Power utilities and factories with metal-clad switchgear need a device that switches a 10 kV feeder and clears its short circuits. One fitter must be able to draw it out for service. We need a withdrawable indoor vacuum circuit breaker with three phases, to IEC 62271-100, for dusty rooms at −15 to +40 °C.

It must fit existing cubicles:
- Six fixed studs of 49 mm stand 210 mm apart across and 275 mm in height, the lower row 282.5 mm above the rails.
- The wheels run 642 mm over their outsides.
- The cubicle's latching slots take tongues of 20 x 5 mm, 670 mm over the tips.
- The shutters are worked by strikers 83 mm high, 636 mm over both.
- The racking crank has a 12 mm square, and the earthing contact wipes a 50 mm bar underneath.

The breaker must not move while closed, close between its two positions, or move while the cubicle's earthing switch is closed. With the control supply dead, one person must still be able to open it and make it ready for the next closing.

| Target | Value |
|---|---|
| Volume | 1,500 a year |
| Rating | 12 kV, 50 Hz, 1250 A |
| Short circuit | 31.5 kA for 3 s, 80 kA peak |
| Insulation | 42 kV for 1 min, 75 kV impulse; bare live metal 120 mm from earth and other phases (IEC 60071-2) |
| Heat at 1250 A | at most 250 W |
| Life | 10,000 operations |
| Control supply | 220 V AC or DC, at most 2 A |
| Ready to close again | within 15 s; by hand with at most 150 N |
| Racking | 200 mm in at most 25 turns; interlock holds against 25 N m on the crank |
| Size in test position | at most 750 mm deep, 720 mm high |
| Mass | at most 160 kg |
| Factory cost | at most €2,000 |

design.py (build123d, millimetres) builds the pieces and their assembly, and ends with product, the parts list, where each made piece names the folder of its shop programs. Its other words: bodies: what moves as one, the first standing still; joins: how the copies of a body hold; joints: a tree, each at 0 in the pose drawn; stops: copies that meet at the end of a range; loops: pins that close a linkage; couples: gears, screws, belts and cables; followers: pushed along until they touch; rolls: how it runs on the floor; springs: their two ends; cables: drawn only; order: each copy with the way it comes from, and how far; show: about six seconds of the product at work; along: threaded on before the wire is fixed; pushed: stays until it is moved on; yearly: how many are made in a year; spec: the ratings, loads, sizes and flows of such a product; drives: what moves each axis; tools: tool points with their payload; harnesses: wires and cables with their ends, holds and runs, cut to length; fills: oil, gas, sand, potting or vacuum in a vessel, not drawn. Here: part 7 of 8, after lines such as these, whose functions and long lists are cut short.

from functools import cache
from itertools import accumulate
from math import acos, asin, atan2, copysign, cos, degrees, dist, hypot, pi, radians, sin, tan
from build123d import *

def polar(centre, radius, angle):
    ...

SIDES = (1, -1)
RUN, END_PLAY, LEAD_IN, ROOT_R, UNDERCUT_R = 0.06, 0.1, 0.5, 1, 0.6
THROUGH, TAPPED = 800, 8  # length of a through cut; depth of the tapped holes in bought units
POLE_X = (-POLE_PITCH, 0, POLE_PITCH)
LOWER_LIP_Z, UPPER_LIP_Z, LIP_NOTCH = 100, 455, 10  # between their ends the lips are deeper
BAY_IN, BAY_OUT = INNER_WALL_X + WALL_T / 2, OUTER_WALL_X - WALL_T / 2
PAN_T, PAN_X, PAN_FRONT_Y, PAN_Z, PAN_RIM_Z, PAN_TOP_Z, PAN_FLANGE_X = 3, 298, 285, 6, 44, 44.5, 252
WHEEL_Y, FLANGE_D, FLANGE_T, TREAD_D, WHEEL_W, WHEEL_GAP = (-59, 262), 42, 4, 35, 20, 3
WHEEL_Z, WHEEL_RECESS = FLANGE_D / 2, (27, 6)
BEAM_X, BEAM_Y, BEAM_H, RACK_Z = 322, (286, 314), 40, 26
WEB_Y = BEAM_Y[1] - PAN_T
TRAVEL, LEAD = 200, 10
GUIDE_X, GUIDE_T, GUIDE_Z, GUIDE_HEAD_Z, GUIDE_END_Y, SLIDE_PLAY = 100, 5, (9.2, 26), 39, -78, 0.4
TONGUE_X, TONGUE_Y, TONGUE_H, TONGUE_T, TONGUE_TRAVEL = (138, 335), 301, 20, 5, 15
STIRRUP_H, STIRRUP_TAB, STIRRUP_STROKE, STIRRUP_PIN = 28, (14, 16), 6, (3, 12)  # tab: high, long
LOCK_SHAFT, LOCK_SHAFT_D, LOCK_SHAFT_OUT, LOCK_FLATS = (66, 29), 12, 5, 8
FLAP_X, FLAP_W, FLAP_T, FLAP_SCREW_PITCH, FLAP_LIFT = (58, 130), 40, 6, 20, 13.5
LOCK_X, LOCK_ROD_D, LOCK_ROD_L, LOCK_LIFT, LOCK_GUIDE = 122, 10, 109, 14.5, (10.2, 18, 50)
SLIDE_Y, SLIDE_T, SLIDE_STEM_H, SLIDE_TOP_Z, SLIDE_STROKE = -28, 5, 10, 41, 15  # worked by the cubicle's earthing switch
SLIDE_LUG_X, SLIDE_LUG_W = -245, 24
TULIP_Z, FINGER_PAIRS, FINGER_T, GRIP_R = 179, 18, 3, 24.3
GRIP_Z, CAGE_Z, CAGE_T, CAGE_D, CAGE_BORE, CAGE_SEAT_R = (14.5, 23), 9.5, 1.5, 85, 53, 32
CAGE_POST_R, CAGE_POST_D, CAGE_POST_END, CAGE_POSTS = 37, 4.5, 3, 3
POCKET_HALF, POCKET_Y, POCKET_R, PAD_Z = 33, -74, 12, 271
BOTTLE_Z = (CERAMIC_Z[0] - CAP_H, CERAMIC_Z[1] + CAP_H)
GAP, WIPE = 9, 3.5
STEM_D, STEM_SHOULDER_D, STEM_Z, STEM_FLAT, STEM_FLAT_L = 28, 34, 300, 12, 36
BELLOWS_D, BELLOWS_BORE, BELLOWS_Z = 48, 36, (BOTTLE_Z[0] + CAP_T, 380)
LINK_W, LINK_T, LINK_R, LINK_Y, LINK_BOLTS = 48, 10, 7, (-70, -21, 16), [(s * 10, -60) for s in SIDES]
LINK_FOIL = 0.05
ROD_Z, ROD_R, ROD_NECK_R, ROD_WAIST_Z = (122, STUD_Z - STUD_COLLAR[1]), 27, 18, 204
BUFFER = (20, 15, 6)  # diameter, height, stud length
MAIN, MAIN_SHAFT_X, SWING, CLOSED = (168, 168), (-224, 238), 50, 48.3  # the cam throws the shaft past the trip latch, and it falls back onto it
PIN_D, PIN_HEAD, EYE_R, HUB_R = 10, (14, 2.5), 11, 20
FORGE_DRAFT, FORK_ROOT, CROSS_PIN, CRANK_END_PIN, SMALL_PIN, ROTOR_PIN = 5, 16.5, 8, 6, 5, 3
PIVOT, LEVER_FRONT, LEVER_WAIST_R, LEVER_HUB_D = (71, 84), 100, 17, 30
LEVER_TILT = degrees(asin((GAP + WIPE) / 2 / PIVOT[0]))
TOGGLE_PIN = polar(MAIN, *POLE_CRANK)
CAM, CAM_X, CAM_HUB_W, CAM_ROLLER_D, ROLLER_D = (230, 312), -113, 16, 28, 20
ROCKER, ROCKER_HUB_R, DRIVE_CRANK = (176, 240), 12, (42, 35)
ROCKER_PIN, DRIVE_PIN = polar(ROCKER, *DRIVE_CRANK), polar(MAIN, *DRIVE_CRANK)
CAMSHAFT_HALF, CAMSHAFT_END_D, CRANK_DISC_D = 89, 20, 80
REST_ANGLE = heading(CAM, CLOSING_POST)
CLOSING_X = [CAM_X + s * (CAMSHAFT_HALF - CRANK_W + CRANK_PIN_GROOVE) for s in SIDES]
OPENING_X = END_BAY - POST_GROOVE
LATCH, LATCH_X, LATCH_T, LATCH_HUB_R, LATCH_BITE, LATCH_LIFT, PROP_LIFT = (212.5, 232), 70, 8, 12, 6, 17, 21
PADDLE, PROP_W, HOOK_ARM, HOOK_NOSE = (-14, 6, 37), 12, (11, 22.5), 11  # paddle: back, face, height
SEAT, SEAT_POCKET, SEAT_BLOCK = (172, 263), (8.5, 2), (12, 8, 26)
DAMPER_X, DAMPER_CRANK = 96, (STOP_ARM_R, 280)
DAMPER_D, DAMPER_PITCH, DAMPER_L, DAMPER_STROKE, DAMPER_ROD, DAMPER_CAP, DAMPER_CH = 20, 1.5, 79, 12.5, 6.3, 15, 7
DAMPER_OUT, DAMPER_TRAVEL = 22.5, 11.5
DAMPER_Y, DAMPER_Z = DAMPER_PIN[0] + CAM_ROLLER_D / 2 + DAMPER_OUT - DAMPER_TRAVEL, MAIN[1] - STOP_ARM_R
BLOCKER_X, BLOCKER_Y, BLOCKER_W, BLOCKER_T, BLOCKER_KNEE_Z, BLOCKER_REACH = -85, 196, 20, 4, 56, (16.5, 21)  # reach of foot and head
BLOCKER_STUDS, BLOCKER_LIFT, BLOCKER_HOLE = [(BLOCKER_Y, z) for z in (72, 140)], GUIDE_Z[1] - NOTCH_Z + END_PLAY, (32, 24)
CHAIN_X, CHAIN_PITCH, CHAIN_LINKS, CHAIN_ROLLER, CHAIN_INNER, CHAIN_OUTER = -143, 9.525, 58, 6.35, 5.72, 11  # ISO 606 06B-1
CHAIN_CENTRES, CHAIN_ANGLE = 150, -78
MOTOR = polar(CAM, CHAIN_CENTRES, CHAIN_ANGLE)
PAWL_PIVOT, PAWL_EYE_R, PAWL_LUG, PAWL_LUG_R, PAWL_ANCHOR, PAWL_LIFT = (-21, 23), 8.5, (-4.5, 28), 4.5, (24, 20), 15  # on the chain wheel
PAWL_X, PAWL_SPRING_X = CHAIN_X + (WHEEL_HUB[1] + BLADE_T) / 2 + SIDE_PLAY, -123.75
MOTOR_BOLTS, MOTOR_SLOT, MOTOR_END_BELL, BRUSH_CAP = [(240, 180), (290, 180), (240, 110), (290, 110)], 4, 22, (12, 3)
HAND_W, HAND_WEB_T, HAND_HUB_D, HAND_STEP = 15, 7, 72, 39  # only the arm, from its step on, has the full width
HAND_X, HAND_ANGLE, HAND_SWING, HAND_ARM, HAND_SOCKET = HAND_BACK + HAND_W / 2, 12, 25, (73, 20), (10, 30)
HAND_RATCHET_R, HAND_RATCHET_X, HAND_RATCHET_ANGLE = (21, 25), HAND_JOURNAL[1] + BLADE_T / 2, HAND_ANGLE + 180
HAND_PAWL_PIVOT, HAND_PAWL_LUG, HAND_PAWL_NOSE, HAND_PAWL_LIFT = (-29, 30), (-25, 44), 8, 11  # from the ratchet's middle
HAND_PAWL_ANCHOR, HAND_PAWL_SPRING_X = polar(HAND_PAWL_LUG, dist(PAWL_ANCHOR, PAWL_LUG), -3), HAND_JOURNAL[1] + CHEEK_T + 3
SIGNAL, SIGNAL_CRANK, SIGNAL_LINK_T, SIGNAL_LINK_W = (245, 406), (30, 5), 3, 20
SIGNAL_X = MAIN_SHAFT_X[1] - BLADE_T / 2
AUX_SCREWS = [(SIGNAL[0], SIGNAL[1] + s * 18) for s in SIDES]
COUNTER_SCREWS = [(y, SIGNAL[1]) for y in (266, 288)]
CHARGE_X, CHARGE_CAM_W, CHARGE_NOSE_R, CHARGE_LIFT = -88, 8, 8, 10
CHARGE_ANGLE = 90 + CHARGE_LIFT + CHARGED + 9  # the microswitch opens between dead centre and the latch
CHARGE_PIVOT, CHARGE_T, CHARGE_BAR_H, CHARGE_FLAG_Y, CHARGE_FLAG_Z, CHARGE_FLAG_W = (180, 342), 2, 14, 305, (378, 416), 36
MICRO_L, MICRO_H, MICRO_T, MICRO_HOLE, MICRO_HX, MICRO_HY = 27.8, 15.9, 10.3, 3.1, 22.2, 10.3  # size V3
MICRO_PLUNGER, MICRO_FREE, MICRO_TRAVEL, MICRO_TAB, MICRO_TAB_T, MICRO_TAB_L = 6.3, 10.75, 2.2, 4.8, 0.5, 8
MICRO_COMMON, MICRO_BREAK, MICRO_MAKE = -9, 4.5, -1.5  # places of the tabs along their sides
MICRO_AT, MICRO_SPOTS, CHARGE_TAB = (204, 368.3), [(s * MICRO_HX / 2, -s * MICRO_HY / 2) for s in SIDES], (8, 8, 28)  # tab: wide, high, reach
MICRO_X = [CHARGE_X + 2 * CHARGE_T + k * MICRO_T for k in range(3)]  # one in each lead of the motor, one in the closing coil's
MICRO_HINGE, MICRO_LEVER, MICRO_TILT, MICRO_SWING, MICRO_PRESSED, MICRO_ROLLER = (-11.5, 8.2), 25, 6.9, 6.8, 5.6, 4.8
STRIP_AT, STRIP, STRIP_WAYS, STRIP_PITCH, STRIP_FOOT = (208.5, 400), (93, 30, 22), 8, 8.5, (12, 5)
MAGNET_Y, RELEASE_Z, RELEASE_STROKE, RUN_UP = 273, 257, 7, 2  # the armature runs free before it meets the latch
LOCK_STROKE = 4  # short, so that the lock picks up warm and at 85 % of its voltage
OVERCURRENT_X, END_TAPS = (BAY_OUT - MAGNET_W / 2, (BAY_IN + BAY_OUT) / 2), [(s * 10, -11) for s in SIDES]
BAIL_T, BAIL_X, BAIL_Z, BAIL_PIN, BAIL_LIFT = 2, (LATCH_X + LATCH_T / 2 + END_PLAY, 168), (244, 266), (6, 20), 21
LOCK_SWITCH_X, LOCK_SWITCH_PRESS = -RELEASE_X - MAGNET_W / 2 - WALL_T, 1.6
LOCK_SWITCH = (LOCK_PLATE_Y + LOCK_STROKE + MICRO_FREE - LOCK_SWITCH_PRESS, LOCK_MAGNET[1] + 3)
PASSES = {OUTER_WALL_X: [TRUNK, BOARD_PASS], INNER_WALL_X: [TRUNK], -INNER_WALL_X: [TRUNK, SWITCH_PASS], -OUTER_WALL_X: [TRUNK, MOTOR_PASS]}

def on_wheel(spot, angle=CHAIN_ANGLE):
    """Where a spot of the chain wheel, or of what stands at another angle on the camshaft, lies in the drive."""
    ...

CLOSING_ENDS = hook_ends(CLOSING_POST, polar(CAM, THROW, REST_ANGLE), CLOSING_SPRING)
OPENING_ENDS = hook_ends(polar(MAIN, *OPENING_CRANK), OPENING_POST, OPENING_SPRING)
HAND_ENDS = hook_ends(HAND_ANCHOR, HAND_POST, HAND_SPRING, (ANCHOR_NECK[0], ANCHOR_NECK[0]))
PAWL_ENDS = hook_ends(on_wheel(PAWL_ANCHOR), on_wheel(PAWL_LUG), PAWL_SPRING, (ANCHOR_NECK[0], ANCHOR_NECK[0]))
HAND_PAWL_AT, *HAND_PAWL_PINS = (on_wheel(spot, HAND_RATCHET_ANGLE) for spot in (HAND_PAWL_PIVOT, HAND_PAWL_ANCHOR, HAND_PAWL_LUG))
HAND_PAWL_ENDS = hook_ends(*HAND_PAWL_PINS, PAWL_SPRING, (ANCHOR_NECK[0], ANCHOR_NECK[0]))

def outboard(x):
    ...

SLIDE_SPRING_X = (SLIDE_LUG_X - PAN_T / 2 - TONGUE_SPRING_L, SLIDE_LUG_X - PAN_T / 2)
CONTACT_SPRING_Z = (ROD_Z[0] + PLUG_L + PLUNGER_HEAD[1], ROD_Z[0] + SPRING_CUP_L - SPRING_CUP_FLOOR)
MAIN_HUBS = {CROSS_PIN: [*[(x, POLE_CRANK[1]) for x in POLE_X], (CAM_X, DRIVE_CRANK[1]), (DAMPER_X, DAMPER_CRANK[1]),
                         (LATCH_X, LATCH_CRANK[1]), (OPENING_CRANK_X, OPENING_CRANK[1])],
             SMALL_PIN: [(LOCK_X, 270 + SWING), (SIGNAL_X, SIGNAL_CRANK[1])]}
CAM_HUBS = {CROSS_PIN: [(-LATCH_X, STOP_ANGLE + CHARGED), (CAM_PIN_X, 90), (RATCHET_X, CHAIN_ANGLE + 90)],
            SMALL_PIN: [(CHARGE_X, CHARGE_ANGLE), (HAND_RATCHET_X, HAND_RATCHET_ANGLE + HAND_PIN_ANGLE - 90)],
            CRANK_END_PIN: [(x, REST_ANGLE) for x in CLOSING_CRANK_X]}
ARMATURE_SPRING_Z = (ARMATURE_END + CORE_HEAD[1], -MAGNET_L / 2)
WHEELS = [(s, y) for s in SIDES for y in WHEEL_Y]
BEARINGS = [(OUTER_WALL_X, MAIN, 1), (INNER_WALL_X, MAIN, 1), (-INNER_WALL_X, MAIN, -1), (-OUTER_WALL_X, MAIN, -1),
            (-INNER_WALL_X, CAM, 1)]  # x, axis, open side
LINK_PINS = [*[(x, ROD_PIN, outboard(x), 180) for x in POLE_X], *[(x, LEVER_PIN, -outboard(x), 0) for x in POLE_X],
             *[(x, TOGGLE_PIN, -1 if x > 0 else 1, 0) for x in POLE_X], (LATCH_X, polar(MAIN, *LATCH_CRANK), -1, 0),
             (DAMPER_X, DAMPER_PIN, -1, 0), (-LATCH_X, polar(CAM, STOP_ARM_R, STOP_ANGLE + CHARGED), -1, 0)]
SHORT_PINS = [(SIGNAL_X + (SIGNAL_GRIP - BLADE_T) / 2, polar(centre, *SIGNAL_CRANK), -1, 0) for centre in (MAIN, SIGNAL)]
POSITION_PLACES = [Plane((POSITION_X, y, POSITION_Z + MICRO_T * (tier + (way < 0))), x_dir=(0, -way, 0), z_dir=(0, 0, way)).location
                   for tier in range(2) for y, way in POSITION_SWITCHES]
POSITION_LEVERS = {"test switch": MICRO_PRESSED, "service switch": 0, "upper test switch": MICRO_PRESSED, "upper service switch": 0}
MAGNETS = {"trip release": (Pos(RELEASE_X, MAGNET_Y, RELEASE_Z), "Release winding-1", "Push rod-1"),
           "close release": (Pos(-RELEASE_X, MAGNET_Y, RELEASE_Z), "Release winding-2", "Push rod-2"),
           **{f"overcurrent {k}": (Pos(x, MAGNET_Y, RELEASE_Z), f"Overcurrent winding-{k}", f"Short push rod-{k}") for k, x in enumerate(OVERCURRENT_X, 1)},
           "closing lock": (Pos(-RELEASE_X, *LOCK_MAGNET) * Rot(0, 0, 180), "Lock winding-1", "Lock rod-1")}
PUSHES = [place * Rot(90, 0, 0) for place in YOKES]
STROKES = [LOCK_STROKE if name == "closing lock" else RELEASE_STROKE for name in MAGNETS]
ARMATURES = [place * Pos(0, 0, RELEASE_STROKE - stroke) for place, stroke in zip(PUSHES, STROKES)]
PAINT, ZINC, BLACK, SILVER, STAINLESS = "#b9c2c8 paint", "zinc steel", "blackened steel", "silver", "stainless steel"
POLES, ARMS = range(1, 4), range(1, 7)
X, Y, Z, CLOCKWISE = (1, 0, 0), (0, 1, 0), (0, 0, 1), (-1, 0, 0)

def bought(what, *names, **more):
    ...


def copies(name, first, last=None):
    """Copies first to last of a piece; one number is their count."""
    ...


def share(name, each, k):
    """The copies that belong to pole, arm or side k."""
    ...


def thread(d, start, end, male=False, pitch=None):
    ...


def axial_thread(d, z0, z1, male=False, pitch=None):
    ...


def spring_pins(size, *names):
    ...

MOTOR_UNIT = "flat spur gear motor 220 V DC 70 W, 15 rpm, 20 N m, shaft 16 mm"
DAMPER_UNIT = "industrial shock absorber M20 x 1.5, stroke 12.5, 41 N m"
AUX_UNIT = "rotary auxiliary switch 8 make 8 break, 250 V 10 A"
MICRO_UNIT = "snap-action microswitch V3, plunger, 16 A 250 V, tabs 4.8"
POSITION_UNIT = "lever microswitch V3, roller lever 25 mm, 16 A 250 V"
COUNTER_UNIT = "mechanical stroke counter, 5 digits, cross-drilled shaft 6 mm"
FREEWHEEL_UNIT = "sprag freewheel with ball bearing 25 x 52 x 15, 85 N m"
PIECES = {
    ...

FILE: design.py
    **bought("DIN6799 8", "Pin clip", "Flag clip"), **bought("DIN6799 9", "Stud clip", "Interlock clip"),
    **bought("ISO2338 5x16", "Travel stop pin"), **bought("ISO2338 10x28", "Latch rest pin"),
    **bought("ISO2338 6x20", "Bail pin"), **bought("ISO2338 8x12", "Door finger pin"), **bought("ISO2338 10x24", "Damper dowel"),
    **spring_pins("8 x 40", "Cross pin"), **spring_pins("6 x 40", "Crank cross pin"), **spring_pins("5 x 35", "Small cross pin"),
    **spring_pins("5 x 28", "Pinion pin"), **spring_pins("5 x 24", "Collar pin"), **spring_pins("3 x 20", "Rotor pin", "Slide pin"),
    **spring_pins("8 x 32", "Ratchet pin"), **spring_pins("3 x 12", "Tongue lock pin"), **spring_pins("2 x 12", "Counter pin"),
    **spring_pins("4 x 12", "Latch peg"),
    **bought("grooved pin with neck DIN 1469 4 x 10", "Short anchor pin", material="steel", finish=ZINC),
    **bought("grooved pin with neck DIN 1469 4 x 20", "Long anchor pin", material="steel", finish=ZINC),
    **bought("BEARING 6005", "Bearing outer ring", "Bearing inner ring"),
    **bought("drawn cup needle bearing HK1212, 12 x 18 x 12", "Needle bearing", material="bearing steel 100Cr6", finish="bright steel", grams=10),
    **bought("drawn cup needle bearing HK1208, 12 x 16 x 8", "Latch bearing", material="bearing steel 100Cr6", finish="bright steel", grams=3.5),
    **bought("needle cage K10x13x10, 10 x 13 x 10", "Needle cage", material="bearing steel 100Cr6", finish="bright steel", grams=2),
    **bought("wrapped plain bush, PTFE-lined, 25 x 28 x 15", "Wheel bush", material="steel", finish="grey steel", grams=14),
    **bought(FREEWHEEL_UNIT, "Freewheel inner ring", material="bearing steel 100Cr6", finish="bright steel", grams=45),
    **bought(FREEWHEEL_UNIT, "Freewheel outer ring", material="bearing steel 100Cr6", finish="bright steel", grams=95),
    **bought(f"laminated flexible connector, {LINK_T / LINK_FOIL:.0f} loose copper foils {LINK_W} x {LINK_FOIL}, ends press-welded and silvered", "Flexible link",
             material="copper ETP", finish="copper", grams=440),
    # Seated, a garter spring pulls with 57 N at 430 MPa; on its way over the fingers it sees 630.
    **bought("garter spring, non-magnetic stainless, coil 5 x 1.1, 144 turns, ring of 70 when free", "Garter spring",
             material="stainless steel 304", finish=STAINLESS, grams=15),
    **bought("rubber stop buffer 20 x 15, stud M6", "Buffer", material="rubber NR", finish="black rubber", grams=12, threads=axial_thread(6, 0, -BUFFER[2], True)),
    **bought(f"roller chain 06B-1, simplex, {CHAIN_LINKS} pitches", "Chain", material="steel", finish="grey steel", grams=226),
    **bought(MOTOR_UNIT, "Motor case", material="aluminium A380", finish="aluminium", grams=2300,
             threads=[thread(6, (0, y, z), (-2 * TAPPED, y, z)) for y, z in MOTOR_BOLTS]),
    **bought(MOTOR_UNIT, "Motor shaft", material="steel", finish="bright steel", grams=110),
    **bought(DAMPER_UNIT, "Damper body", material="steel", finish=BLACK, grams=133, threads=axial_thread(DAMPER_D, -3, -71, True, DAMPER_PITCH)),
    **bought(DAMPER_UNIT, "Damper rod", material="hardened steel", finish="chrome", grams=16),
    **bought(AUX_UNIT, "Auxiliary switch", material="PA6-GF30 V0", finish="white plastic", grams=260,
             threads=[thread(4, (0, z - SIGNAL[1], 0), (0, z - SIGNAL[1], -TAPPED)) for _, z in AUX_SCREWS]),
    **bought(AUX_UNIT, "Auxiliary rotor", material="steel", finish=ZINC, grams=105),
    **bought(COUNTER_UNIT, "Counter case", material="ABS", finish="black plastic", grams=80,
             threads=[thread(4, (y - SIGNAL[0], 0, 0), (y - SIGNAL[0], 0, -TAPPED)) for y, _ in COUNTER_SCREWS]),
    **bought(COUNTER_UNIT, "Counter shaft", material="steel", finish="bright steel", grams=6),
    **bought(MICRO_UNIT, "Microswitch body", material="pbt", finish="black plastic", grams=6.1),
    **bought(MICRO_UNIT, "Microswitch plunger", material="pbt", finish="red plastic", grams=0.1),
    **bought(POSITION_UNIT, "Position switch", material="pbt", finish="black plastic", grams=6.1),
    **bought(POSITION_UNIT, "Position switch lever", material="stainless steel 304", finish=STAINLESS, grams=0.84),
    **bought("bridge rectifier KBPC610, 6 A 1000 V", "Rectifier", material="cast epoxy", finish="black plastic", grams=3),
    **bought(f"terminal strip {STRIP_WAYS} ways, 400 V 20 A", "Terminal strip", material="PA6 V0", finish="#7fae9a plastic", grams=60),
    **bought("push-in rubber grommet for a 22 mm hole, 22 x 17, 5 mm panel", "Grommet", material="rubber", finish="black rubber", grams=2.5, flexible=True),
    **bought("push-in rubber grommet for a 22 mm hole, 22 x 17, 4 mm panel", "Floor grommet", material="rubber", finish="black rubber", grams=2.3, flexible=True),
    **bought("saddle mount for cable ties to 4.8, 22 x 15, screw M4", "Tie mount", material="PA6 V0", finish="white plastic", grams=1.5),
    **bought("ISO7045 M4x8", "Tie mount screw", "Coil screw", "Lock screw"), **bought("ISO7045 M4x6", "Short mount screw"), **bought("ISO4017 M5x16", "Earth stud"),
    **bought("flanged conduit elbow, size 32", "Conduit elbow", material="PA6 V0", finish="light grey plastic", grams=60),
    **bought("corrugated conduit 32 x 24", "Conduit", material="PA6 V0", finish="black plastic", grams=60),
    **bought("heavy-duty plug, 46 pins, 250 V 10 A, hood with locking lever", "Control plug", material="PC V0", finish="light grey plastic", grams=450),
}

ON_ARMATURE = {"trip release": ["Button screw-1", "Trip button-1"], "close release": ["Button screw-2", "Close button-1"],
               "closing lock": ["Lock plate-1", "Lock screw-1"]}
BARS = ["Locking bar-1", "Guide bar-1"]
CHARGE_SWITCHES = ["motor switch", "second motor switch", "charged switch"]
BODIES = {
    "frame": [],
    **{f"wheel {k}": [f"Wheel-{k}", f"Needle bearing-{k}"] for k in range(1, 5)},
    "crossbeam": ["Crossbeam-1", "Screw boss-1", *copies("Beam rib", 2), *BARS, *copies("Travel stop pin", 2), "Door finger-1", "Door finger pin-1",
                  "Switch ramp-1", *copies("Ramp screw", 2)],
    "tongue lock": ["Tongue lock-1", *copies("Tongue lock pin", 2)],
    **{name: [f"Position switch lever-{k}"] for k, name in enumerate(POSITION_LEVERS, 1)},
    "earthing slide": ["Earthing slide-1", "Slide pin-1"],
    "close blocker": ["Close blocker-1"],
    "racking screw": ["Racking screw-1", "Screw collar-1", "Collar pin-1"],
    **{f"tongue {k}": [f"Latch tongue-{k}", f"Handle-{k}", *share("Handle screw", 2, k)] for k in (1, 2)},
    "interlock flap": ["Interlock shaft-1", "Interlock flap-1", *copies("Flap screw", 2), *copies("Interlock clip", 2)],
    "interlock rod": ["Interlock rod-1"],
    "camshaft": ["Camshaft-1", "Closing cam-1", "Stop arm-1", "Charge cam-1", *copies("Closing crank", 2), *copies("Crank pin", 2),
                 *copies("Cross pin", 8, 9), *copies("Small cross pin", 3, 4), *copies("Crank cross pin", 2), "Roller-2", "Needle cage-2",
                 "Roller pin-3", "Pin clip-12", "Bearing inner ring-5", "Freewheel inner ring-1", "Lever shim-1", "Ratchet-1", "Ratchet pin-1", "Hand ratchet-1"],
    "chain wheel": ["Chain wheel-1", "Wheel bush-1", "Link pin-10", "Pin clip-20", "Long anchor pin-2"],
    "pawl": ["Pawl-1", "Short anchor pin-2"],
    "motor": ["Motor shaft-1", "Chain pinion-1", "Pinion pin-1"],
    "charging lever": ["Charging lever-1", "Short anchor pin-1", "Long anchor pin-3", "Short pin-3", "Pin clip-21"],
    "hand pawl": ["Hand pawl-1", "Short anchor pin-3"],
    "rocker": ["Rocker-1", "Cam roller-1", "Needle cage-3", "Rocker pin-1", "Pin clip-16"],
    "drive links": copies("Drive link", 2),
    "main shaft": ["Main shaft-1", *copies("Pole crank", 3), "Drive crank-1", "Stop arm-2", "Latch crank-1", "Opening crank-1", "Interlock cam-1",
                   "Signal crank-1", "Crank pin-3", *copies("Cross pin", 7), *copies("Small cross pin", 2), "Roller-1", "Cam roller-2",
                   "Needle cage-1", "Needle cage-4", *copies("Link pin", 7, 9), *copies("Roller pin", 2), *copies("Pin clip", 7, 11),
                   "Long pin-4", "Short pin-1", *copies("Pin clip", 17, 18),
                   *copies("Bearing inner ring", 4), *copies("Shaft spacer", 2)],
    **{f"toggle {k}": [f"Toggle link-{k}"] for k in POLES},
    **{f"lever {k}": [*share("Lever plate", 2, k), f"Lever hub-{k}", *[f"{name}-{n}" for name in ("Link pin", "Pin clip") for n in (k, k + 3)]] for k in POLES},
    **{f"plunger {k}": [f"Plunger-{k}", f"Rod eye-{k}", f"Rod eye nut-{k}"] for k in POLES},
    **{f"contact {k}": [f"Moving contact-{k}", f"Moving contact seat-{k}", f"Stem washer-{k + 3}",
                        *[f"{name}-{k}" for name in ("Moving stem", "Bellows shield", "Rod stud", "Insulating rod", "Spring cup", "Spring plug")]] for k in POLES},
    "damper": ["Damper rod-1"],
    **{name: [f"Armature-{k}", rod, f"Push rod clip-{k}", *ON_ARMATURE.get(name, [])] for k, (name, (_, _, rod)) in enumerate(MAGNETS.items(), 1)},
    "trip bail": ["Trip bail-1"],
    "lock switch": ["Microswitch plunger-4"],
    "trip latch": ["Trip latch-1", "Latch bearing-1", "Latch peg-1"],
    "closing latch": ["Closing latch-1", "Latch bearing-2", "Latch peg-2"],
    "signal link": ["Signal link-1"],
    "position flag": ["Auxiliary rotor-1", "Switch lever-1", "Position flag-1", "Counter shaft-1", "Counter pin-1", *copies("Rotor pin", 2),
                      "Short pin-2", "Pin clip-19"],
    "charge flag": ["Charge flag-1"],
    **{name: [f"Microswitch plunger-{k}"] for k, name in enumerate(CHARGE_SWITCHES, 1)},
}


def joined(kind, base, *others):
    return [[other, base, kind] for other in others]


PARTITIONS = ["Switch partition-1", "Trip partition-1", "Motor partition-1", "Chain partition-1"]
SIDE_PLATES = ["Control side plate-1", "Drive side plate-1"]
JOINS = [
    # MIG fillet welds, from inside; the nuts are projection welded
    *joined("weld", "Housing shell-1", "Housing floor-1", *SIDE_PLATES, *PARTITIONS, *copies("Lever cheek", 6), *copies("Shelf web", 4),
            "Earthing boss-1", "Cover post-2", "Cover post-4", *copies("Roof weld nut", 3)),
    *joined("weld", "Housing floor-1", *SIDE_PLATES, *PARTITIONS, "Rod guide-1", *copies("Weld nut", 4), "Cover post-1", "Cover post-3",
            *copies("Housing foot", 6), *copies("Shelf web", 4)),
    *[join for k, plate in enumerate(SIDE_PLATES, 1) for join in joined("weld", plate, *share("Side weld nut", 2, k), *share("Bracket weld nut", 2, k))],
    *joined("weld", "Switch partition-1", "Bearing boss-1", "Spring post-3"),
    *joined("weld", "Trip partition-1", "Bearing boss-2", "Spring seat-1"),
    *joined("weld", "Motor partition-1", "Bearing boss-3", "Bearing boss-5", "Spring post-1", "Spring seat-2"),
    *joined("weld", "Chain partition-1", "Bearing boss-4", "Backstop boss-1", "Spring post-2", "Lever stop-1"),
    *joined("weld", "Crossbeam-1", "Screw boss-1", *copies("Beam rib", 2), *BARS, "Door finger-1"),
    *joined("weld", "Truck pan-1", *copies("Truck rib", 2), *copies("Truck gusset", 3), *copies("Shaft lug", 2), "Slide lug-1", "Earthing stop-1", *copies("Tongue catch", 2)),
    *joined("weld", "Truck rib-1", *copies("Shaft lug", 2)),
    *[join for k in POLES for join in joined("weld", f"Lever hub-{k}", *share("Lever plate", 2, k))],
    *joined("weld", "Front cover-1", *copies("Cover tab", 2)),  # spot welds
    *[[f"Bearing outer ring-{k}", f"Bearing boss-{k}", "press"] for k in range(1, 6)],
    # The ball bearings' inner rings are a push fit, since the shafts slide through them and through their cranks
    *joined("press", "Main shaft-1", *copies("Bearing inner ring", 4), *copies("Cross pin", 7), *copies("Small cross pin", 2)),
    *joined("press", "Camshaft-1", "Bearing inner ring-5", "Freewheel inner ring-1", *copies("Cross pin", 8, 9),
            "Ratchet pin-1", *copies("Small cross pin", 3, 4), *copies("Crank cross pin", 2)),
    *[[f"Needle bearing-{k}", f"Wheel-{k}", "press"] for k in range(1, 5)],
    ["Latch bearing-1", "Trip latch-1", "press"], ["Latch bearing-2", "Closing latch-1", "press"],
    ["Latch peg-1", "Trip latch-1", "press"], ["Latch peg-2", "Closing latch-1", "press"],
    ["Latch rest pin-1", "Trip partition-1", "press"], ["Latch rest pin-2", "Motor partition-1", "press"],
    *[[f"Crank pin-{k}", f"Closing crank-{k}", "press"] for k in (1, 2)], *[[f"Travel stop pin-{k}", bar, "press"] for k, bar in enumerate(BARS, 1)],
    ["Cross pin-9", "Closing cam-1", "press"], ["Ratchet pin-1", "Ratchet-1", "press"], ["Crank pin-3", "Opening crank-1", "press"],
    ["Door finger pin-1", "Door finger-1", "press"], ["Collar pin-1", "Racking screw-1", "press"],
    ["Freewheel outer ring-1", "Backstop boss-1", "press"], ["Slide pin-1", "Earthing slide-1", "press"], ["Pinion pin-1", "Motor shaft-1", "press"],
    *joined("press", "Switch partition-1", "Bail pin-1", "Damper dowel-1"), ["Counter pin-1", "Counter shaft-1", "press"],
    *[join for k, (_, wire, _) in enumerate(MAGNETS.values(), 1) for join in (
        *joined("press", f"Magnet core-{k}", f"Magnet yoke-{k}", f"Guide tube-{k}"), *joined("glue", f"Bobbin-{k}", wire, f"Magnet yoke-{k}"),
        *joined("solder", wire, *share("Coil tab", 2, k)), *[[f"Bobbin-{k}", insert, "overmould"] for insert in share("Coil tab", 2, k)])],
    *joined("press", "Auxiliary rotor-1", *copies("Rotor pin", 2)),
    ["Long anchor pin-1", "Chain partition-1", "press"], *joined("press", "Charging lever-1", "Short anchor pin-1", "Long anchor pin-3"),
    ["Short anchor pin-3", "Hand pawl-1", "press"],
    *joined("press", "Chain wheel-1", "Wheel bush-1", "Long anchor pin-2"), ["Short anchor pin-2", "Pawl-1", "press"],
    *joined("press", "Board carrier-1", *copies("Standoff", 4)), *joined("solder", "Control board-1", *copies("Rectifier", 4)),
    *joined("press", "Truck pan-1", *copies("Switch standoff", 4)), *joined("press", "Tongue lock-1", *copies("Tongue lock pin", 2)),
    *[[f"Grommet-{k}", wall, "snap"] for k, wall in enumerate((wall for wall, spots in zip(PARTITIONS, PASSES.values()) for _ in spots), 1)],
    ["Floor grommet-1", "Housing floor-1", "snap"], *joined("glue", "Front cover-1", *copies("Window pane", 3)), ["Rating plate-1", "Fascia-1", "glue"],
    *joined("press", "Conduit-1", "Conduit elbow-1", "Control plug-1"),  # pushed in, where the fittings' claws catch it
    *[join for k in POLES for join in (
        *joined("braze", f"Envelope-{k}", f"End cap-{k}", f"End cap-{k + 3}", f"Vapour shield-{k}"),
        *joined("braze", f"Fixed stem-{k}", f"End cap-{k}", f"Contact seat-{k}"),
        *joined("braze", f"Moving stem-{k}", f"Bellows shield-{k}", f"Moving contact seat-{k}"),
        *[[f"{name}-{k}", f"{name} seat-{k}", "braze"] for name in ("Contact", "Moving contact")],
        *[[f"End shield-{n}", f"End cap-{n}", "braze"] for n in (k, k + 3)],
        [f"Getter-{k}", f"End shield-{k}", "weld"],
        [f"Bellows-{k}", f"End cap-{k + 3}", "braze"], [f"Stem guide-{k}", f"End cap-{k + 3}", "glue"],
        *[[f"Cushion-{k}", insert, "overmould"] for insert in (f"Envelope-{k}", f"End cap-{k}", f"End cap-{k + 3}")],
        *[[f"Pole body-{k}", insert, "overmould"] for insert in (
            *[f"{name}-{k}" for name in ("Cushion", "End cap", "Fixed stem", "Upper terminal", "Lower terminal")], f"End cap-{k + 3}", *share("Foot insert", 4, k))],
        *[[f"Insulating rod-{k}", insert, "overmould"] for insert in (f"Rod stud-{k}", f"Spring cup-{k}")])],
    *[join for k in ARMS for join in (
        [f"Arm sleeve-{k}", f"Contact arm-{k}", "press"],
        *joined("press", f"Tulip ring-{k}", *share("Tulip post", CAGE_POSTS, k)),  # the fingers' notches then keep both rings on the posts
        *joined("press", f"Tulip ring-{k + 6}", *share("Tulip post", CAGE_POSTS, k)))],
]


def joint(kind, body, at, axis, span=None, on="frame", name=None, **more):
    return {"name": name or body, "type": kind, "on": on, "moves": body, "at": at, "axis": axis, **({"range": span} if span else {}), **more}


def follower(name, *touching, toward=-1):
    return {"joint": name, "between": touching, "toward": toward}


UNLOCKED = {"closing lock": LOCK_STROKE}
JOINTS = [
    *[joint("hinge", f"wheel {k}", (s * (PAN_X + WHEEL_W / 2), y, WHEEL_Z), X) for k, (s, y) in enumerate(WHEELS, 1)],
    # In the cubicle the tongues hold the crossbeam, and it is the breaker that moves
    joint("slide", "crossbeam", (0, PAN_FRONT_Y, RACK_Z), Y, [0, TRAVEL], name="racking"),
    joint("hinge", "racking screw", (0, WEB_Y, RACK_Z), Y, [0, 360 * TRAVEL / LEAD], "crossbeam"),
    *[joint("slide", f"tongue {k}", (s * BEAM_X, TONGUE_Y, RACK_Z), (-s, 0, 0), [0, TONGUE_TRAVEL], "crossbeam") for k, s in enumerate(SIDES, 1)],
    joint("hinge", "interlock flap", (LOCK_SHAFT[0], PAN_FRONT_Y, LOCK_SHAFT[1]), (0, -1, 0), [0, FLAP_LIFT]),
    joint("slide", "interlock rod", (LOCK_X, MAIN[0], LOWER_LIP_Z), Z, [0, LOCK_LIFT]),
    joint("slide", "close blocker", (BLOCKER_X, *BLOCKER_STUDS[0]), Z, [0, BLOCKER_LIFT]),
    joint("slide", "tongue lock", (0, WEB_Y, RACK_Z), (0, -1, 0), [0, STIRRUP_STROKE], "crossbeam"),
    joint("slide", "earthing slide", (SLIDE_LUG_X, SLIDE_Y, RACK_Z), X, [0, SLIDE_STROKE]),
    *[joint("hinge", name, tuple((place * Pos(*MICRO_HINGE, MICRO_T / 2)).position), tuple(-Plane(place).z_dir), [-pressed, MICRO_SWING - pressed])
      for (name, pressed), place in zip(POSITION_LEVERS.items(), POSITION_PLACES)],
    *[joint("slide", name, tuple(place.position), tuple(Plane(place).z_dir), [0, stroke], **({"after": UNLOCKED} if name == "close release" else {}))
      for name, place, stroke in zip(MAGNETS, PUSHES, STROKES)],
    joint("slide", "lock switch", (LOCK_SWITCH_X - MICRO_T / 2, LOCK_SWITCH[0], LOCK_SWITCH[1] + MICRO_PLUNGER), Y, [0, MICRO_TRAVEL]),
    joint("hinge", "trip bail", (OVERCURRENT_X[1], *LATCH), X, [0, BAIL_LIFT]),
    joint("hinge", "trip latch", (LATCH_X, *LATCH), X, [0, PROP_LIFT]),
    joint("hinge", "closing latch", (-LATCH_X, *LATCH), X, [0, LATCH_LIFT]),
    # The backstop lets the camshaft turn one way only.
    joint("hinge", "camshaft", (CAM_X, *CAM), CLOCKWISE, after={**UNLOCKED, "close release": RELEASE_STROKE}),
    joint("hinge", "chain wheel", (CHAIN_X, *CAM), CLOCKWISE),

    joint("hinge", "pawl", (PAWL_X, *on_wheel(PAWL_PIVOT)), X, [0, PAWL_LIFT], "chain wheel"),
    joint("hinge", "motor", (CHAIN_X, *MOTOR), CLOCKWISE),
    joint("hinge", "charging lever", (HAND_X, *CAM), CLOCKWISE, [0, HAND_SWING]),
    joint("hinge", "hand pawl", (HAND_RATCHET_X, *HAND_PAWL_AT), X, [0, HAND_PAWL_LIFT], "charging lever"),
    joint("hinge", "rocker", (CAM_X, *ROCKER), CLOCKWISE, [0, SWING], holds_by=["Trip latch-1", "Roller-1"]),
    joint("hinge", "drive links", (CAM_X, *ROCKER_PIN), X, on="rocker"),
    joint("hinge", "main shaft", (0, *MAIN), CLOCKWISE, [0, SWING]),
    *[part for k, x in enumerate(POLE_X, 1) for part in (
        joint("hinge", f"toggle {k}", (x, *TOGGLE_PIN), X, on="main shaft"),
        joint("hinge", f"lever {k}", (x, *PIVOT), CLOCKWISE, [0, 2 * LEVER_TILT]),
        joint("slide", f"plunger {k}", (x, 0, ROD_Z[0]), Z, [0, GAP + WIPE + END_PLAY]),
        joint("slide", f"contact {k}", (x, 0, BOTTLE_Z[0]), Z, [0, GAP]))],
    joint("slide", "damper", (DAMPER_X, DAMPER_Y, DAMPER_Z), (0, -1, 0), [0, DAMPER_TRAVEL]),
    joint("hinge", "signal link", (SIGNAL_X, *SHORT_PINS[0][1]), X, on="main shaft"),
    joint("hinge", "position flag", (BAY_OUT, *SIGNAL), CLOCKWISE, [0, SWING]),
    joint("hinge", "charge flag", (CHARGE_X, *CHARGE_PIVOT), X, [0, CHARGE_LIFT]),
    *[joint("slide", name, (x, MICRO_AT[0] + MICRO_PLUNGER, MICRO_AT[1]), Z, [0, MICRO_TRAVEL]) for name, x in zip(CHARGE_SWITCHES, MICRO_X)],
]


def spring(copy, first_body, first, second_body, second):
    return {"copy": copy, "from": [first_body, first], "to": [second_body, second]}


MAGNET_SPRINGS = [*copies("Armature spring", 4), "Lock spring-1"]
SPRINGS = [
    *[spring(f"Closing spring-{k}", "frame", (x, *CLOSING_ENDS[0]), "camshaft", (x, *CLOSING_ENDS[1])) for k, x in enumerate(CLOSING_X, 1)],
    spring("Opening spring-1", "main shaft", (OPENING_X, *OPENING_ENDS[0]), "frame", (OPENING_X, *OPENING_ENDS[1])),
    spring("Lever spring-1", "charging lever", (HAND_X, *HAND_ENDS[0]), "frame", (HAND_X, *HAND_ENDS[1])),
    spring("Pawl spring-1", "chain wheel", (PAWL_SPRING_X, *PAWL_ENDS[0]), "pawl", (PAWL_SPRING_X, *PAWL_ENDS[1])),
    spring("Pawl spring-2", "charging lever", (HAND_PAWL_SPRING_X, *HAND_PAWL_ENDS[0]), "hand pawl", (HAND_PAWL_SPRING_X, *HAND_PAWL_ENDS[1])),
    *[spring(f"Latch spring-{k}", "frame", (x, *SEAT), body, (x, LATCH[0] + PADDLE[0], SEAT[1]))
      for k, x, body in ((1, LATCH_X, "trip latch"), (2, -LATCH_X, "closing latch"))],
    *[spring(f"Tongue spring-{k}", "crossbeam", (s * (GUIDE_X + GUIDE_T / 2), TONGUE_Y, RACK_Z), f"tongue {k}", (s * TONGUE_X[0], TONGUE_Y, RACK_Z))
      for k, s in enumerate(SIDES, 1)],
    spring("Tongue spring-3", "earthing slide", (SLIDE_SPRING_X[0], SLIDE_Y, RACK_Z), "frame", (SLIDE_SPRING_X[1], SLIDE_Y, RACK_Z)),
    spring("Tongue lock spring-1", "tongue lock", (0, PAN_FRONT_Y + PAN_T, RACK_Z), "crossbeam", (0, WEB_Y, RACK_Z)),
    *[spring(copy, name, ends[0], "frame", ends[1]) for copy, name, *places in zip(MAGNET_SPRINGS, MAGNETS, ARMATURES, PUSHES)
      for ends in [[tuple((place * Pos(0, 0, z)).position) for place, z in zip(places, ARMATURE_SPRING_Z)]]],
    # Bellows and link are brazed or bolted at both ends and only follow the stroke; the air presses each contact up with 140 N
    *[part for k, x in enumerate(POLE_X, 1) for part in (
        spring(f"Contact spring-{k}", f"plunger {k}", (x, 0, CONTACT_SPRING_Z[0]), f"contact {k}", (x, 0, CONTACT_SPRING_Z[1])),
        spring(f"Bellows-{k}", "frame", (x, 0, BELLOWS_Z[0]), f"contact {k}", (x, 0, BELLOWS_Z[1])),
        spring(f"Flexible link-{k}", "frame", (x, LINK_Y[0], PAD_Z), f"contact {k}", (x, STEM_FLAT, STEM_Z)))],
]


def put(names, *moves, **more):
    """A step of the order; the moves lead from the place outward."""
    return {"put": [names] if isinstance(names, str) else names, **({"path": moves} if moves else {}), **more}


def group(name, *steps):
    return {"group": name, "steps": steps}


def dx(length):
    return length, 0, 0


def dy(length):
    return 0, length, 0


def dz(length):
    return 0, 0, length


def slant(length, angle):
    return 0, *polar((0, 0), length, angle)


OUT_FRONT, OUT_REAR, OUT_BELOW, OUT_ABOVE = dy(260), dy(-260), dz(-260), dz(260)


def cross_pin_step(name, arm_angle, hub_r=HUB_R):
    """The pin is driven in from whichever end of its hole faces the front."""
    way = arm_angle + (90 if cos(radians(arm_angle + 90)) > 0 else -90)
    return put(name, slant(hub_r + HUB_R + 3, way), OUT_FRONT)


def pole_steps(k):
    return [
        group(f"moving side {k}", put(f"Moving stem-{k}"), *[put(f"{name}-{k}", OUT_ABOVE) for name in ("Moving contact seat", "Moving contact")],
              *[put(name, OUT_BELOW) for name in (f"Bellows shield-{k}", f"Bellows-{k}", f"End shield-{k + 3}", f"End cap-{k + 3}")]),
        group(f"fixed side {k}", put(f"End cap-{k}"),
              *[put(f"{name}-{k}", OUT_BELOW) for name in ("End shield", "Getter", "Fixed stem", "Contact seat", "Contact")]),
        group(f"rod eye {k}", put(f"Rod eye-{k}"), put(f"Rod eye nut-{k}", OUT_ABOVE)),
        group(f"drive rod {k}", put([f"Spring cup-{k}", f"Rod stud-{k}"]), put(f"Insulating rod-{k}", in_place="poured"),
              *[put(f"{name}-{k}", OUT_BELOW) for name in ("Contact spring", "Plunger", "Spring plug")], put(f"@rod eye {k}", OUT_BELOW),
              put(f"Stem washer-{k + 3}", OUT_ABOVE)),
        group(f"interrupter {k}", put(f"Envelope-{k}"), put(f"Vapour shield-{k}", OUT_ABOVE), put(f"@moving side {k}", OUT_BELOW),
              put(f"@fixed side {k}", OUT_ABOVE), put(f"Stem guide-{k}", OUT_BELOW),
              put(f"Cushion-{k}", in_place="poured"), *[put(f"{name}-{k}", OUT_ABOVE) for name in ("Upper terminal", "Stem washer", "Stem bolt")]),
        group(f"pole {k}", put(f"@interrupter {k}"), put(f"Lower terminal-{k}", OUT_REAR), put(share("Foot insert", 4, k), OUT_BELOW),
              put(f"Pole body-{k}", in_place="poured"),
              *[put(names, OUT_BELOW) for names in (f"Flexible link-{k}", share("Link washer", 2, k), share("Link bolt", 2, k), f"@drive rod {k}")]),
        put(f"@pole {k}", dz(500)),
    ]


def arm_steps(k):
    fingers = share("Tulip finger", 2 * FINGER_PAIRS, k)
    ways = [polar((0, 0), CAGE_D, 360 * (n // 2) / FINGER_PAIRS) for n in range(len(fingers))]
    return [
        group(f"arm {k}", put(f"Tulip ring-{k}"), put(share("Tulip post", CAGE_POSTS, k), OUT_FRONT), put(f"Tulip ring-{k + 6}", OUT_FRONT),
              put(f"Contact arm-{k}", OUT_FRONT), *[put(finger, (u, 0, v)) for finger, (u, v) in zip(fingers, ways)],
              *[put(garter, in_place="opened") for garter in share("Garter spring", 4, k)],  # stretched over the fingers
              put(f"Arm sleeve-{k}", OUT_FRONT)),
        put(f"@arm {k}", OUT_REAR),
    ]


def lever_steps(k):
    inboard = -outboard(POLE_X[k - 1])
    return [
        group(f"lever {k}", put(f"Lever hub-{k}"), put(f"Lever plate-{2 * k - 1}", dx(40)), put(f"Lever plate-{2 * k}", dx(-40)),
              put(f"Toggle link-{k}", OUT_ABOVE), put(f"Link pin-{k + 3}", dx(-40 * inboard)), put(f"Pin clip-{k + 3}", OUT_FRONT)),
        put(f"@lever {k}", dy(33), OUT_BELOW),
        put(f"Long pin-{k}", dx(42 * inboard), dy(-PIVOT[0]), OUT_BELOW), put(f"Pin clip-{k + 12}", OUT_REAR),
        put(f"Link pin-{k}", dx(42 * inboard), OUT_BELOW), put(f"Pin clip-{k}", dy(-20), dz(6), OUT_REAR),
        put(f"Link pin-{k + 6}", dx(-27 * LINK_PINS[k + 5][2]), OUT_FRONT), put(f"Pin clip-{k + 6}", OUT_FRONT),
    ]


def from_front(*names):
    return [put(name, OUT_FRONT) for name in names]


def sideways(length, *names):
    """In from the front, then along x into place."""
    return [put(name, dx(length), OUT_FRONT) for name in names]


def magnet_steps(name, *more):
    """The bobbin drops into the yoke from above; core and tube then pin it from both ends."""
    k, (place, wire, rod) = list(MAGNETS).index(name) + 1, MAGNETS[name]
    behind, ahead = (tuple(Plane(place).y_dir * s * 120) for s in SIDES)
    return [
        group(f"coil {k}", put(share("Coil tab", 2, k)), put(f"Bobbin-{k}", OUT_BELOW), put(wire, in_place="wound")),  # moulded round its tabs
        group(f"armature {k}", put(f"Armature-{k}"), put(rod, ahead), put(MAGNET_SPRINGS[k - 1], ahead)),
        group(name, put(f"Magnet yoke-{k}"), put(f"@coil {k}", OUT_ABOVE), put(f"Magnet core-{k}", ahead), put(f"Guide tube-{k}", behind),
              put(f"@armature {k}", behind), put(f"Push rod clip-{k}", OUT_ABOVE), *[put(copy, behind) for copy in ON_ARMATURE.get(name, [])], *more),
        put(f"@{name}", OUT_FRONT),
    ]


def on_needles(name, part, needles, way=1):
    return group(name, put(part), put(needles, dx(40 * way)))


def bearing_step(k, length):
    """A sleeve that bears on both rings presses the bearing home."""
    return put([f"Bearing outer ring-{k}", f"Bearing inner ring-{k}"], dx(length * BEARINGS[k - 1][2]), OUT_FRONT)


def roller_group(name, fork, roller, cage, pin):
    return group(name, put(fork), on_needles(f"{name} roller", roller, f"Needle cage-{cage}"), put(f"@{name} roller", OUT_FRONT),
                 put(f"Roller pin-{pin}", dx(40)), put(f"Pin clip-{pin + 9}", OUT_FRONT))


ORDER = [
    # the welded housing
    put("Housing shell-1"), put(copies("Roof weld nut", 3), dz(-40), OUT_FRONT),
    put(copies("Shelf web", 4), dx(700)), put(PARTITIONS + copies("Lever cheek", 6), dz(-500)),
    group("floor", put("Housing floor-1"), put(["Rod guide-1", *copies("Weld nut", 4)], OUT_ABOVE)), put("@floor", OUT_BELOW),
    *[step for k, s in enumerate(SIDES, 1) for step in (
        group(f"side {k}", put(SIDE_PLATES[k - 1]), put(share("Side weld nut", 2, k) + share("Bracket weld nut", 2, k), dx(-40 * s))),
        put(f"@side {k}", dx(40 * s)))],
    *sideways(-26, "Lever stop-1"), *sideways(-15, "Backstop boss-1"),
    *[put(f"Bearing boss-{k}", dx(15 * way), OUT_FRONT) for k, (_, _, way) in enumerate(BEARINGS, 1)],
    put("Spring post-1", dx(10), dz(50), OUT_FRONT), put("Spring post-2", dx(-10), dz(50), OUT_FRONT), put("Spring post-3", dx(-10), dz(-30), OUT_FRONT),
    *from_front(copies("Spring seat", 2), copies("Cover post", 4)), put("Earthing boss-1", OUT_REAR),
    put(copies("Housing foot", 6), OUT_BELOW),
    *[bearing_step(k, 15) for k in (2, 3, 5)],
    *sideways(-17, ["Freewheel outer ring-1", "Freewheel inner ring-1"]), *sideways(10, "Long anchor pin-1"), put(copies("Buffer", 3), dz(28), OUT_REAR),
    put("Harness bridge-1", OUT_FRONT), put("Harness bridge-2", dz(-40), OUT_FRONT),
    *[put(f"{name}-{k}", way) for k, way in ((1, OUT_REAR), (2, OUT_ABOVE)) for name in ("Wide washer", "Washer M8", "Bridge screw")],
    put("Nut M8-1", OUT_FRONT), put("Nut M8-2", dz(-40), OUT_FRONT),
    put(copies("Blocker stud", 2), dx(-25), dz(85), OUT_FRONT), put(copies("Lock nut M8", 2, 3), dx(15), dz(40), OUT_FRONT),
    put("Close blocker-1", dx(-8.5), dz(85), OUT_FRONT), put(copies("Flag clip", 2, 3), dy(25), dz(40), OUT_FRONT),
    put(copies("Grommet", 6), dx(25), dz(-25), OUT_FRONT),
    put("Grommet-7", dx(25), dz(25), OUT_FRONT), put("Floor grommet-1", dz(70), OUT_FRONT),
    *[put(copies(name, 6, 9), dx(-16), dz(-10), OUT_FRONT) for name in ("Tie mount", "Tie mount screw")],
    put("Earth stud-1", dx(-20), dz(-25), OUT_FRONT), put("Lock nut M5-1", dx(15), dz(-25), OUT_FRONT),
    # wheels, rollers and crank pin, on the bench press
    *[on_needles(f"wheel {k}", f"Wheel-{k}", f"Needle bearing-{k}", -s) for k, (s, _) in enumerate(WHEELS, 1)],
    roller_group("latch crank", "Latch crank-1", "Roller-1", 1, 1), roller_group("damper crank", "Stop arm-2", "Cam roller-2", 4, 2),
    group("opening crank", put("Opening crank-1"), put("Crank pin-3", dx(-40))),
    # main shaft
    *from_front(["Pole crank-2", "Drive crank-1", "Interlock cam-1"], "@latch crank", "@damper crank", "@opening crank"),
    put("Main shaft-1", dx(600)),
    # Each outer bearing goes on over its end of the shaft; an anvil backs the other end through the side plate's hole.
    *[step for s, bearing, spacer, pole in ((1, 1, 1, 3), (-1, 4, 2, 1)) for step in (
        bearing_step(bearing, 70), *sideways(60 * s, f"Shaft spacer-{spacer}"), *sideways(45 * s, f"Pole crank-{pole}"))],
    *[cross_pin_step(f"Cross pin-{k}", angle) for k, (_, angle) in enumerate(MAIN_HUBS[CROSS_PIN], 1)],
    put("Small cross pin-1", slant(2 * HUB_R, SWING), dx(-12), OUT_FRONT),
    # poles and their levers
    *[step for k in POLES for step in pole_steps(k)],
    put(copies("Pole washer", 12), OUT_BELOW), put(copies("Pole bolt", 12), OUT_BELOW),
    *[step for k in POLES for step in lever_steps(k)],
    # studs and rocker
    *sideways(-25, "Rocker stud-1"), *sideways(10, "Latch rest pin-1"), *sideways(-10, "Latch rest pin-2"),
    *sideways(-25, "Latch stud-1", "Flag stud-1"), *sideways(25, "Trip stud-1"),
    *sideways(-20, "Stud nut-1"), *sideways(20, "Stud nut-3", "Stud nut-2", "Lock nut M8-1"),
    on_needles("cam roller", "Cam roller-1", "Needle cage-3"),
    *sideways(-35, "Rocker-1"), put("Stud clip-3", dz(60), OUT_FRONT), *from_front("@cam roller", copies("Drive link", 2)),
    *sideways(-41, ["Rocker pin-1", "Long pin-4"]), *from_front(copies("Pin clip", 16, 17)),
    # motor, latches and camshaft
    put("Switch block-1", OUT_FRONT), *sideways(-15, *[[f"Microswitch body-{k}", f"Microswitch plunger-{k}"] for k in (3, 2, 1)]),
    *sideways(-52, copies("Microswitch screw", 2)),
    *sideways(12, copies("Washer M3", 2), copies("Lock nut M3", 2)),
    group("motor", put(["Motor case-1", "Motor shaft-1"]), put("Chain pinion-1", dx(-60)), cross_pin_step("Pinion pin-1", CHAIN_ANGLE)),
    put("@motor", dz(40), OUT_FRONT), *sideways(25, copies("Washer M6", 10, 13), copies("Spring washer", 10, 13), copies("Motor bolt", 4)),
    *[group(f"{name} latch", put(f"{name.title()} latch-1"), put(f"Latch bearing-{k}", dx(40)), put(f"Latch peg-{k}", dy(-20)))
      for k, name in ((1, "trip"), (2, "closing"))],
    *sideways(15, "@trip latch"), *sideways(-15, "@closing latch"), *from_front("Stud clip-2"),
    put(copies("Latch spring", 2), dz(12), dx(25), OUT_FRONT),
    roller_group("stop arm", "Stop arm-1", "Roller-2", 2, 3),
    group("chain wheel", put("Chain wheel-1"), put(["Wheel bush-1", "Long anchor pin-2"], dx(40)), put("Link pin-10", dx(-40)),
          put("Pawl-1", dx(40)), put("Short anchor pin-2", dx(40)), put("Pin clip-20", slant(40, 45)), put("Pawl spring-1", dx(40))),
    group("charging lever", put("Charging lever-1"), put(["Short anchor pin-1", "Long anchor pin-3"], dx(40)), put("Short pin-3", dx(-40)),
          put("Hand pawl-1", dx(40)), put("Short anchor pin-3", dx(40)), put("Pin clip-21", OUT_FRONT), put("Pawl spring-2", dx(40))),
    *sideways(15, "Lever shim-1", "@charging lever", "Hand ratchet-1"),
    *from_front("Ratchet-1", "Charge cam-1", "@stop arm"), put("@chain wheel", slant(20, 30), OUT_FRONT),
    put("Closing cam-1", slant(50, 45), OUT_FRONT),
    put("Camshaft-1", dx(-300)),
    *[cross_pin_step(f"Cross pin-{k}", angle) for k, (_, angle) in enumerate(CAM_HUBS[CROSS_PIN][:2], 8)], cross_pin_step("Small cross pin-3", CHARGE_ANGLE),
    put("Ratchet pin-1", slant(3 * HUB_R, CHAIN_ANGLE + 180), OUT_FRONT), cross_pin_step("Small cross pin-4", CAM_HUBS[SMALL_PIN][1][1], HAND_HUB_D / 2),
    *[step for k, s in enumerate(SIDES, 1) for step in (
        group(f"closing crank {k}", put(f"Closing crank-{k}"), put(f"Crank pin-{k}", dx(40 * s))),
        *sideways(17 * s, f"@closing crank {k}"), cross_pin_step(f"Crank cross pin-{k}", REST_ANGLE, CRANK_DISC_D / 2))],
    put("Chain-1", in_place="opened"), *sideways(-7, "Charge flag-1"), put("Flag clip-1", dz(90), OUT_FRONT),
    # releases, damper, signals
    *from_front("Damper block-1"), *sideways(-22, copies("Damper washer", 2), copies("Damper bolt", 2)), *sideways(26, "Damper dowel-1"),
    *from_front(["Damper body-1", "Damper rod-1"], "Damper nut-1", "Opening spring-1"),
    *sideways(6.5, "Trip bail-1"), *sideways(22, "Bail pin-1"), put("Stud clip-1", slant(25, -45), OUT_FRONT),
    *magnet_steps("closing lock", *[put(names, dx(-40)) for names in (
        "Lock switch carrier-1", copies("Sunk coil screw", 2), ["Microswitch body-4", "Microswitch plunger-4"], copies("Lock switch screw", 2))]),
    *magnet_steps("overcurrent 2", put("Magnet bracket-1", OUT_BELOW), put(copies("Coil screw", 9, 10), OUT_FRONT)),
    put(copies("Magnet bracket screw", 2), dx(-15), dz(-25), OUT_FRONT), *magnet_steps("overcurrent 1"), *magnet_steps("trip release"),
    *magnet_steps("close release", put("Tie mount-12", dx(-40)), put("Short mount screw-3", dx(-40))),
    *sideways(-12, copies("Coil screw", 2)), *sideways(12, copies("Coil screw", 3, 8)),
    group("auxiliary switch", put(["Auxiliary switch-1", "Auxiliary rotor-1"]), put("Position flag-1", dx(-60)), put("Switch lever-1", dx(40)),
          put("Rotor pin-1", OUT_BELOW), cross_pin_step("Rotor pin-2", SIGNAL_CRANK[1])),
    *from_front("@auxiliary switch"), *sideways(12, copies("Auxiliary screw", 2)),
    *sideways(-20, ["Counter case-1", "Counter shaft-1"]), put(copies("Counter screw", 2), dx(12), dz(-40), OUT_FRONT),
    put("Counter pin-1", dz(-25), OUT_FRONT),
    *sideways(12, "Signal crank-1"), cross_pin_step("Small cross pin-2", SIGNAL_CRANK[1]), *from_front("Signal link-1"),
    *sideways(20, copies("Short pin", 2)), *from_front(copies("Pin clip", 18, 19)),
    group("circuit", put("Control board-1"), put(copies("Rectifier", 4), dx(-40))),
    group("board", put("Board carrier-1"), put(copies("Standoff", 4), dx(40)), put("@circuit", dx(-40)), put(copies("Board screw", 4), dx(-40))),
    *from_front("@board"), put(copies("Carrier screw", 2), dx(40)),
    put("Terminal strip-1", dz(-20), OUT_FRONT), put(copies("Strip screw", 2), dx(-30), dz(-20), OUT_FRONT),
    *[step for k, way in enumerate((-1, -1, 1, -1, -1), 1) for step in sideways(16 * way, f"Tie mount-{k}", f"Tie mount screw-{k}")],
    *from_front(copies("Closing spring", 2), "Lever spring-1"),
    # truck
    group("crossbeam", put("Crossbeam-1"), *from_front("Screw boss-1", copies("Beam rib", 2), "Door finger-1"), put(BARS, OUT_REAR),
          put("Door finger pin-1", OUT_ABOVE), put(["Tongue lock spring-1", *copies("Tongue spring", 2)], dy(-420)), put("Tongue lock-1", dy(-420)),
          put(copies("Tongue lock pin", 2), dx(20), OUT_FRONT),
          put("Latch tongue-1", dx(260)), put("Latch tongue-2", dx(-260)), *from_front(copies("Handle", 2)), put(copies("Handle screw", 4), dy(-420))),
    group("truck", put("Truck pan-1"), put(copies("Truck rib", 2) + copies("Truck gusset", 3), OUT_ABOVE), put([*copies("Shaft lug", 2), "Slide lug-1"], OUT_ABOVE),
          *from_front(copies("Tongue catch", 2)), put("Earthing stop-1", dx(-60)), put(copies("Switch standoff", 4), OUT_BELOW), put("Earthing bar-1", OUT_BELOW),
          put(copies("Earthing bar screw", 6), OUT_BELOW), put(copies("Earthing bar washer", 6), OUT_ABOVE), put(copies("Nut M6", 6, 11), OUT_ABOVE),
          put("Tongue spring-3", dy(40), dx(40), OUT_ABOVE), put("Earthing slide-1", dx(71), OUT_ABOVE), put("Slide pin-1", dy(40), dx(40), OUT_ABOVE),
          put("Racking nut-1", OUT_ABOVE), *from_front(copies("Racking nut screw", 2)),
          put("Racking screw-1", dy(420), lead=LEAD, at=(0, 0, RACK_Z)), put("@crossbeam", dy(450)),
          *from_front("Screw collar-1"), put("Collar pin-1", OUT_ABOVE), put(copies("Travel stop pin", 2), dx(25), OUT_ABOVE),
          put("Switch ramp-1", OUT_ABOVE), put(copies("Ramp screw", 2), dx(20), OUT_ABOVE),
          *[put([f"Position switch-{k}", f"Position switch lever-{k}"], OUT_ABOVE) for k in range(1, 5)], put(copies("Position switch screw", 4), OUT_ABOVE),
          put(copies("Tie mount", 10, 11), OUT_ABOVE), put(copies("Short mount screw", 2), OUT_ABOVE),
          put("Interlock shaft-1", dy(-420)), put("Interlock flap-1", dx(60), OUT_ABOVE), put(copies("Flap screw", 2), OUT_ABOVE),
          put(copies("Interlock clip", 2), dx(-20), OUT_ABOVE), put("Bonding screw-1", OUT_REAR), put("Lock nut M4-1", dy(15), OUT_ABOVE),
          *[put(name, dx(60 * s)) for k, (s, _) in enumerate(WHEELS, 1) for name in (f"Wheel spacer-{k}", f"@wheel {k}", f"Wheel axle-{k}")],
          *[put(share("Axle nut", 2, k), dx(-60 * s), OUT_ABOVE) for k, s in enumerate(SIDES, 1)]),
    put("Interlock rod-1", OUT_BELOW), put("@truck", OUT_BELOW), put(copies("Truck washer", 4), OUT_BELOW), put(copies("Truck bolt", 4), OUT_BELOW),
    # arms, shield, brackets, plug and cover
    *[step for k in ARMS for step in arm_steps(k)],
    put(copies("Arm washer", 6), OUT_REAR), put(copies("Arm bolt", 6), OUT_REAR),
    *[put(names, dx(60 * s)) for k, s, hand in ((1, 1, "Control"), (2, -1, "Drive")) for names in (
        f"{hand} side wing-1", share("Washer M6", 2, k), share("Spring washer", 2, k), share("Wing bolt", 2, k),
        share("Bracket spacer", 2, k), f"{hand} side bracket-1", share("Bracket screw", 2, k))],
    put("Top plate-1", OUT_ABOVE), put(copies("Washer M5", 3), dz(15), dy(-40), OUT_ABOVE), put(copies("Roof bolt", 3), dz(15), dy(-40), OUT_ABOVE),
    *from_front(copies("Shield bolt", 4), "Plug peg-1"),
    *[put(names, dy(-45), OUT_ABOVE) for names in (copies("Washer M6", 5, 9), copies("Spring washer", 5, 9), copies("Nut M6", 5))],
    put("Conduit elbow-1", OUT_ABOVE), put(copies("Elbow screw", 2), OUT_ABOVE), *from_front("Control plug-1"), put("Conduit-1", dx(15), OUT_FRONT),
    group("cover", put("Front cover-1"), *from_front(copies("Cover tab", 2)), put(copies("Window pane", 3), OUT_REAR),
          *from_front("Fascia-1", "Rating plate-1"), put(copies("Fascia screw", 6), OUT_REAR)),
    *from_front("@cover", copies("Cover screw", 4)),
]


def tab(copy, place, across=None):
    """A push-on receptacle on a microswitch: on its common tab, or on the one at that place of its end."""
    spot, way = ((MICRO_COMMON, -MICRO_H / 2), (0, -1)) if across is None else ((MICRO_L / 2, across), (1, 0))
    plane = Plane(place)
    at = plane.from_local_coords((*spot, MICRO_T / 2))
    return {"on": copy, "by": "spade 4.8", "at": tuple(at), "out": tuple(plane.x_dir * way[0] + plane.y_dir * way[1])}
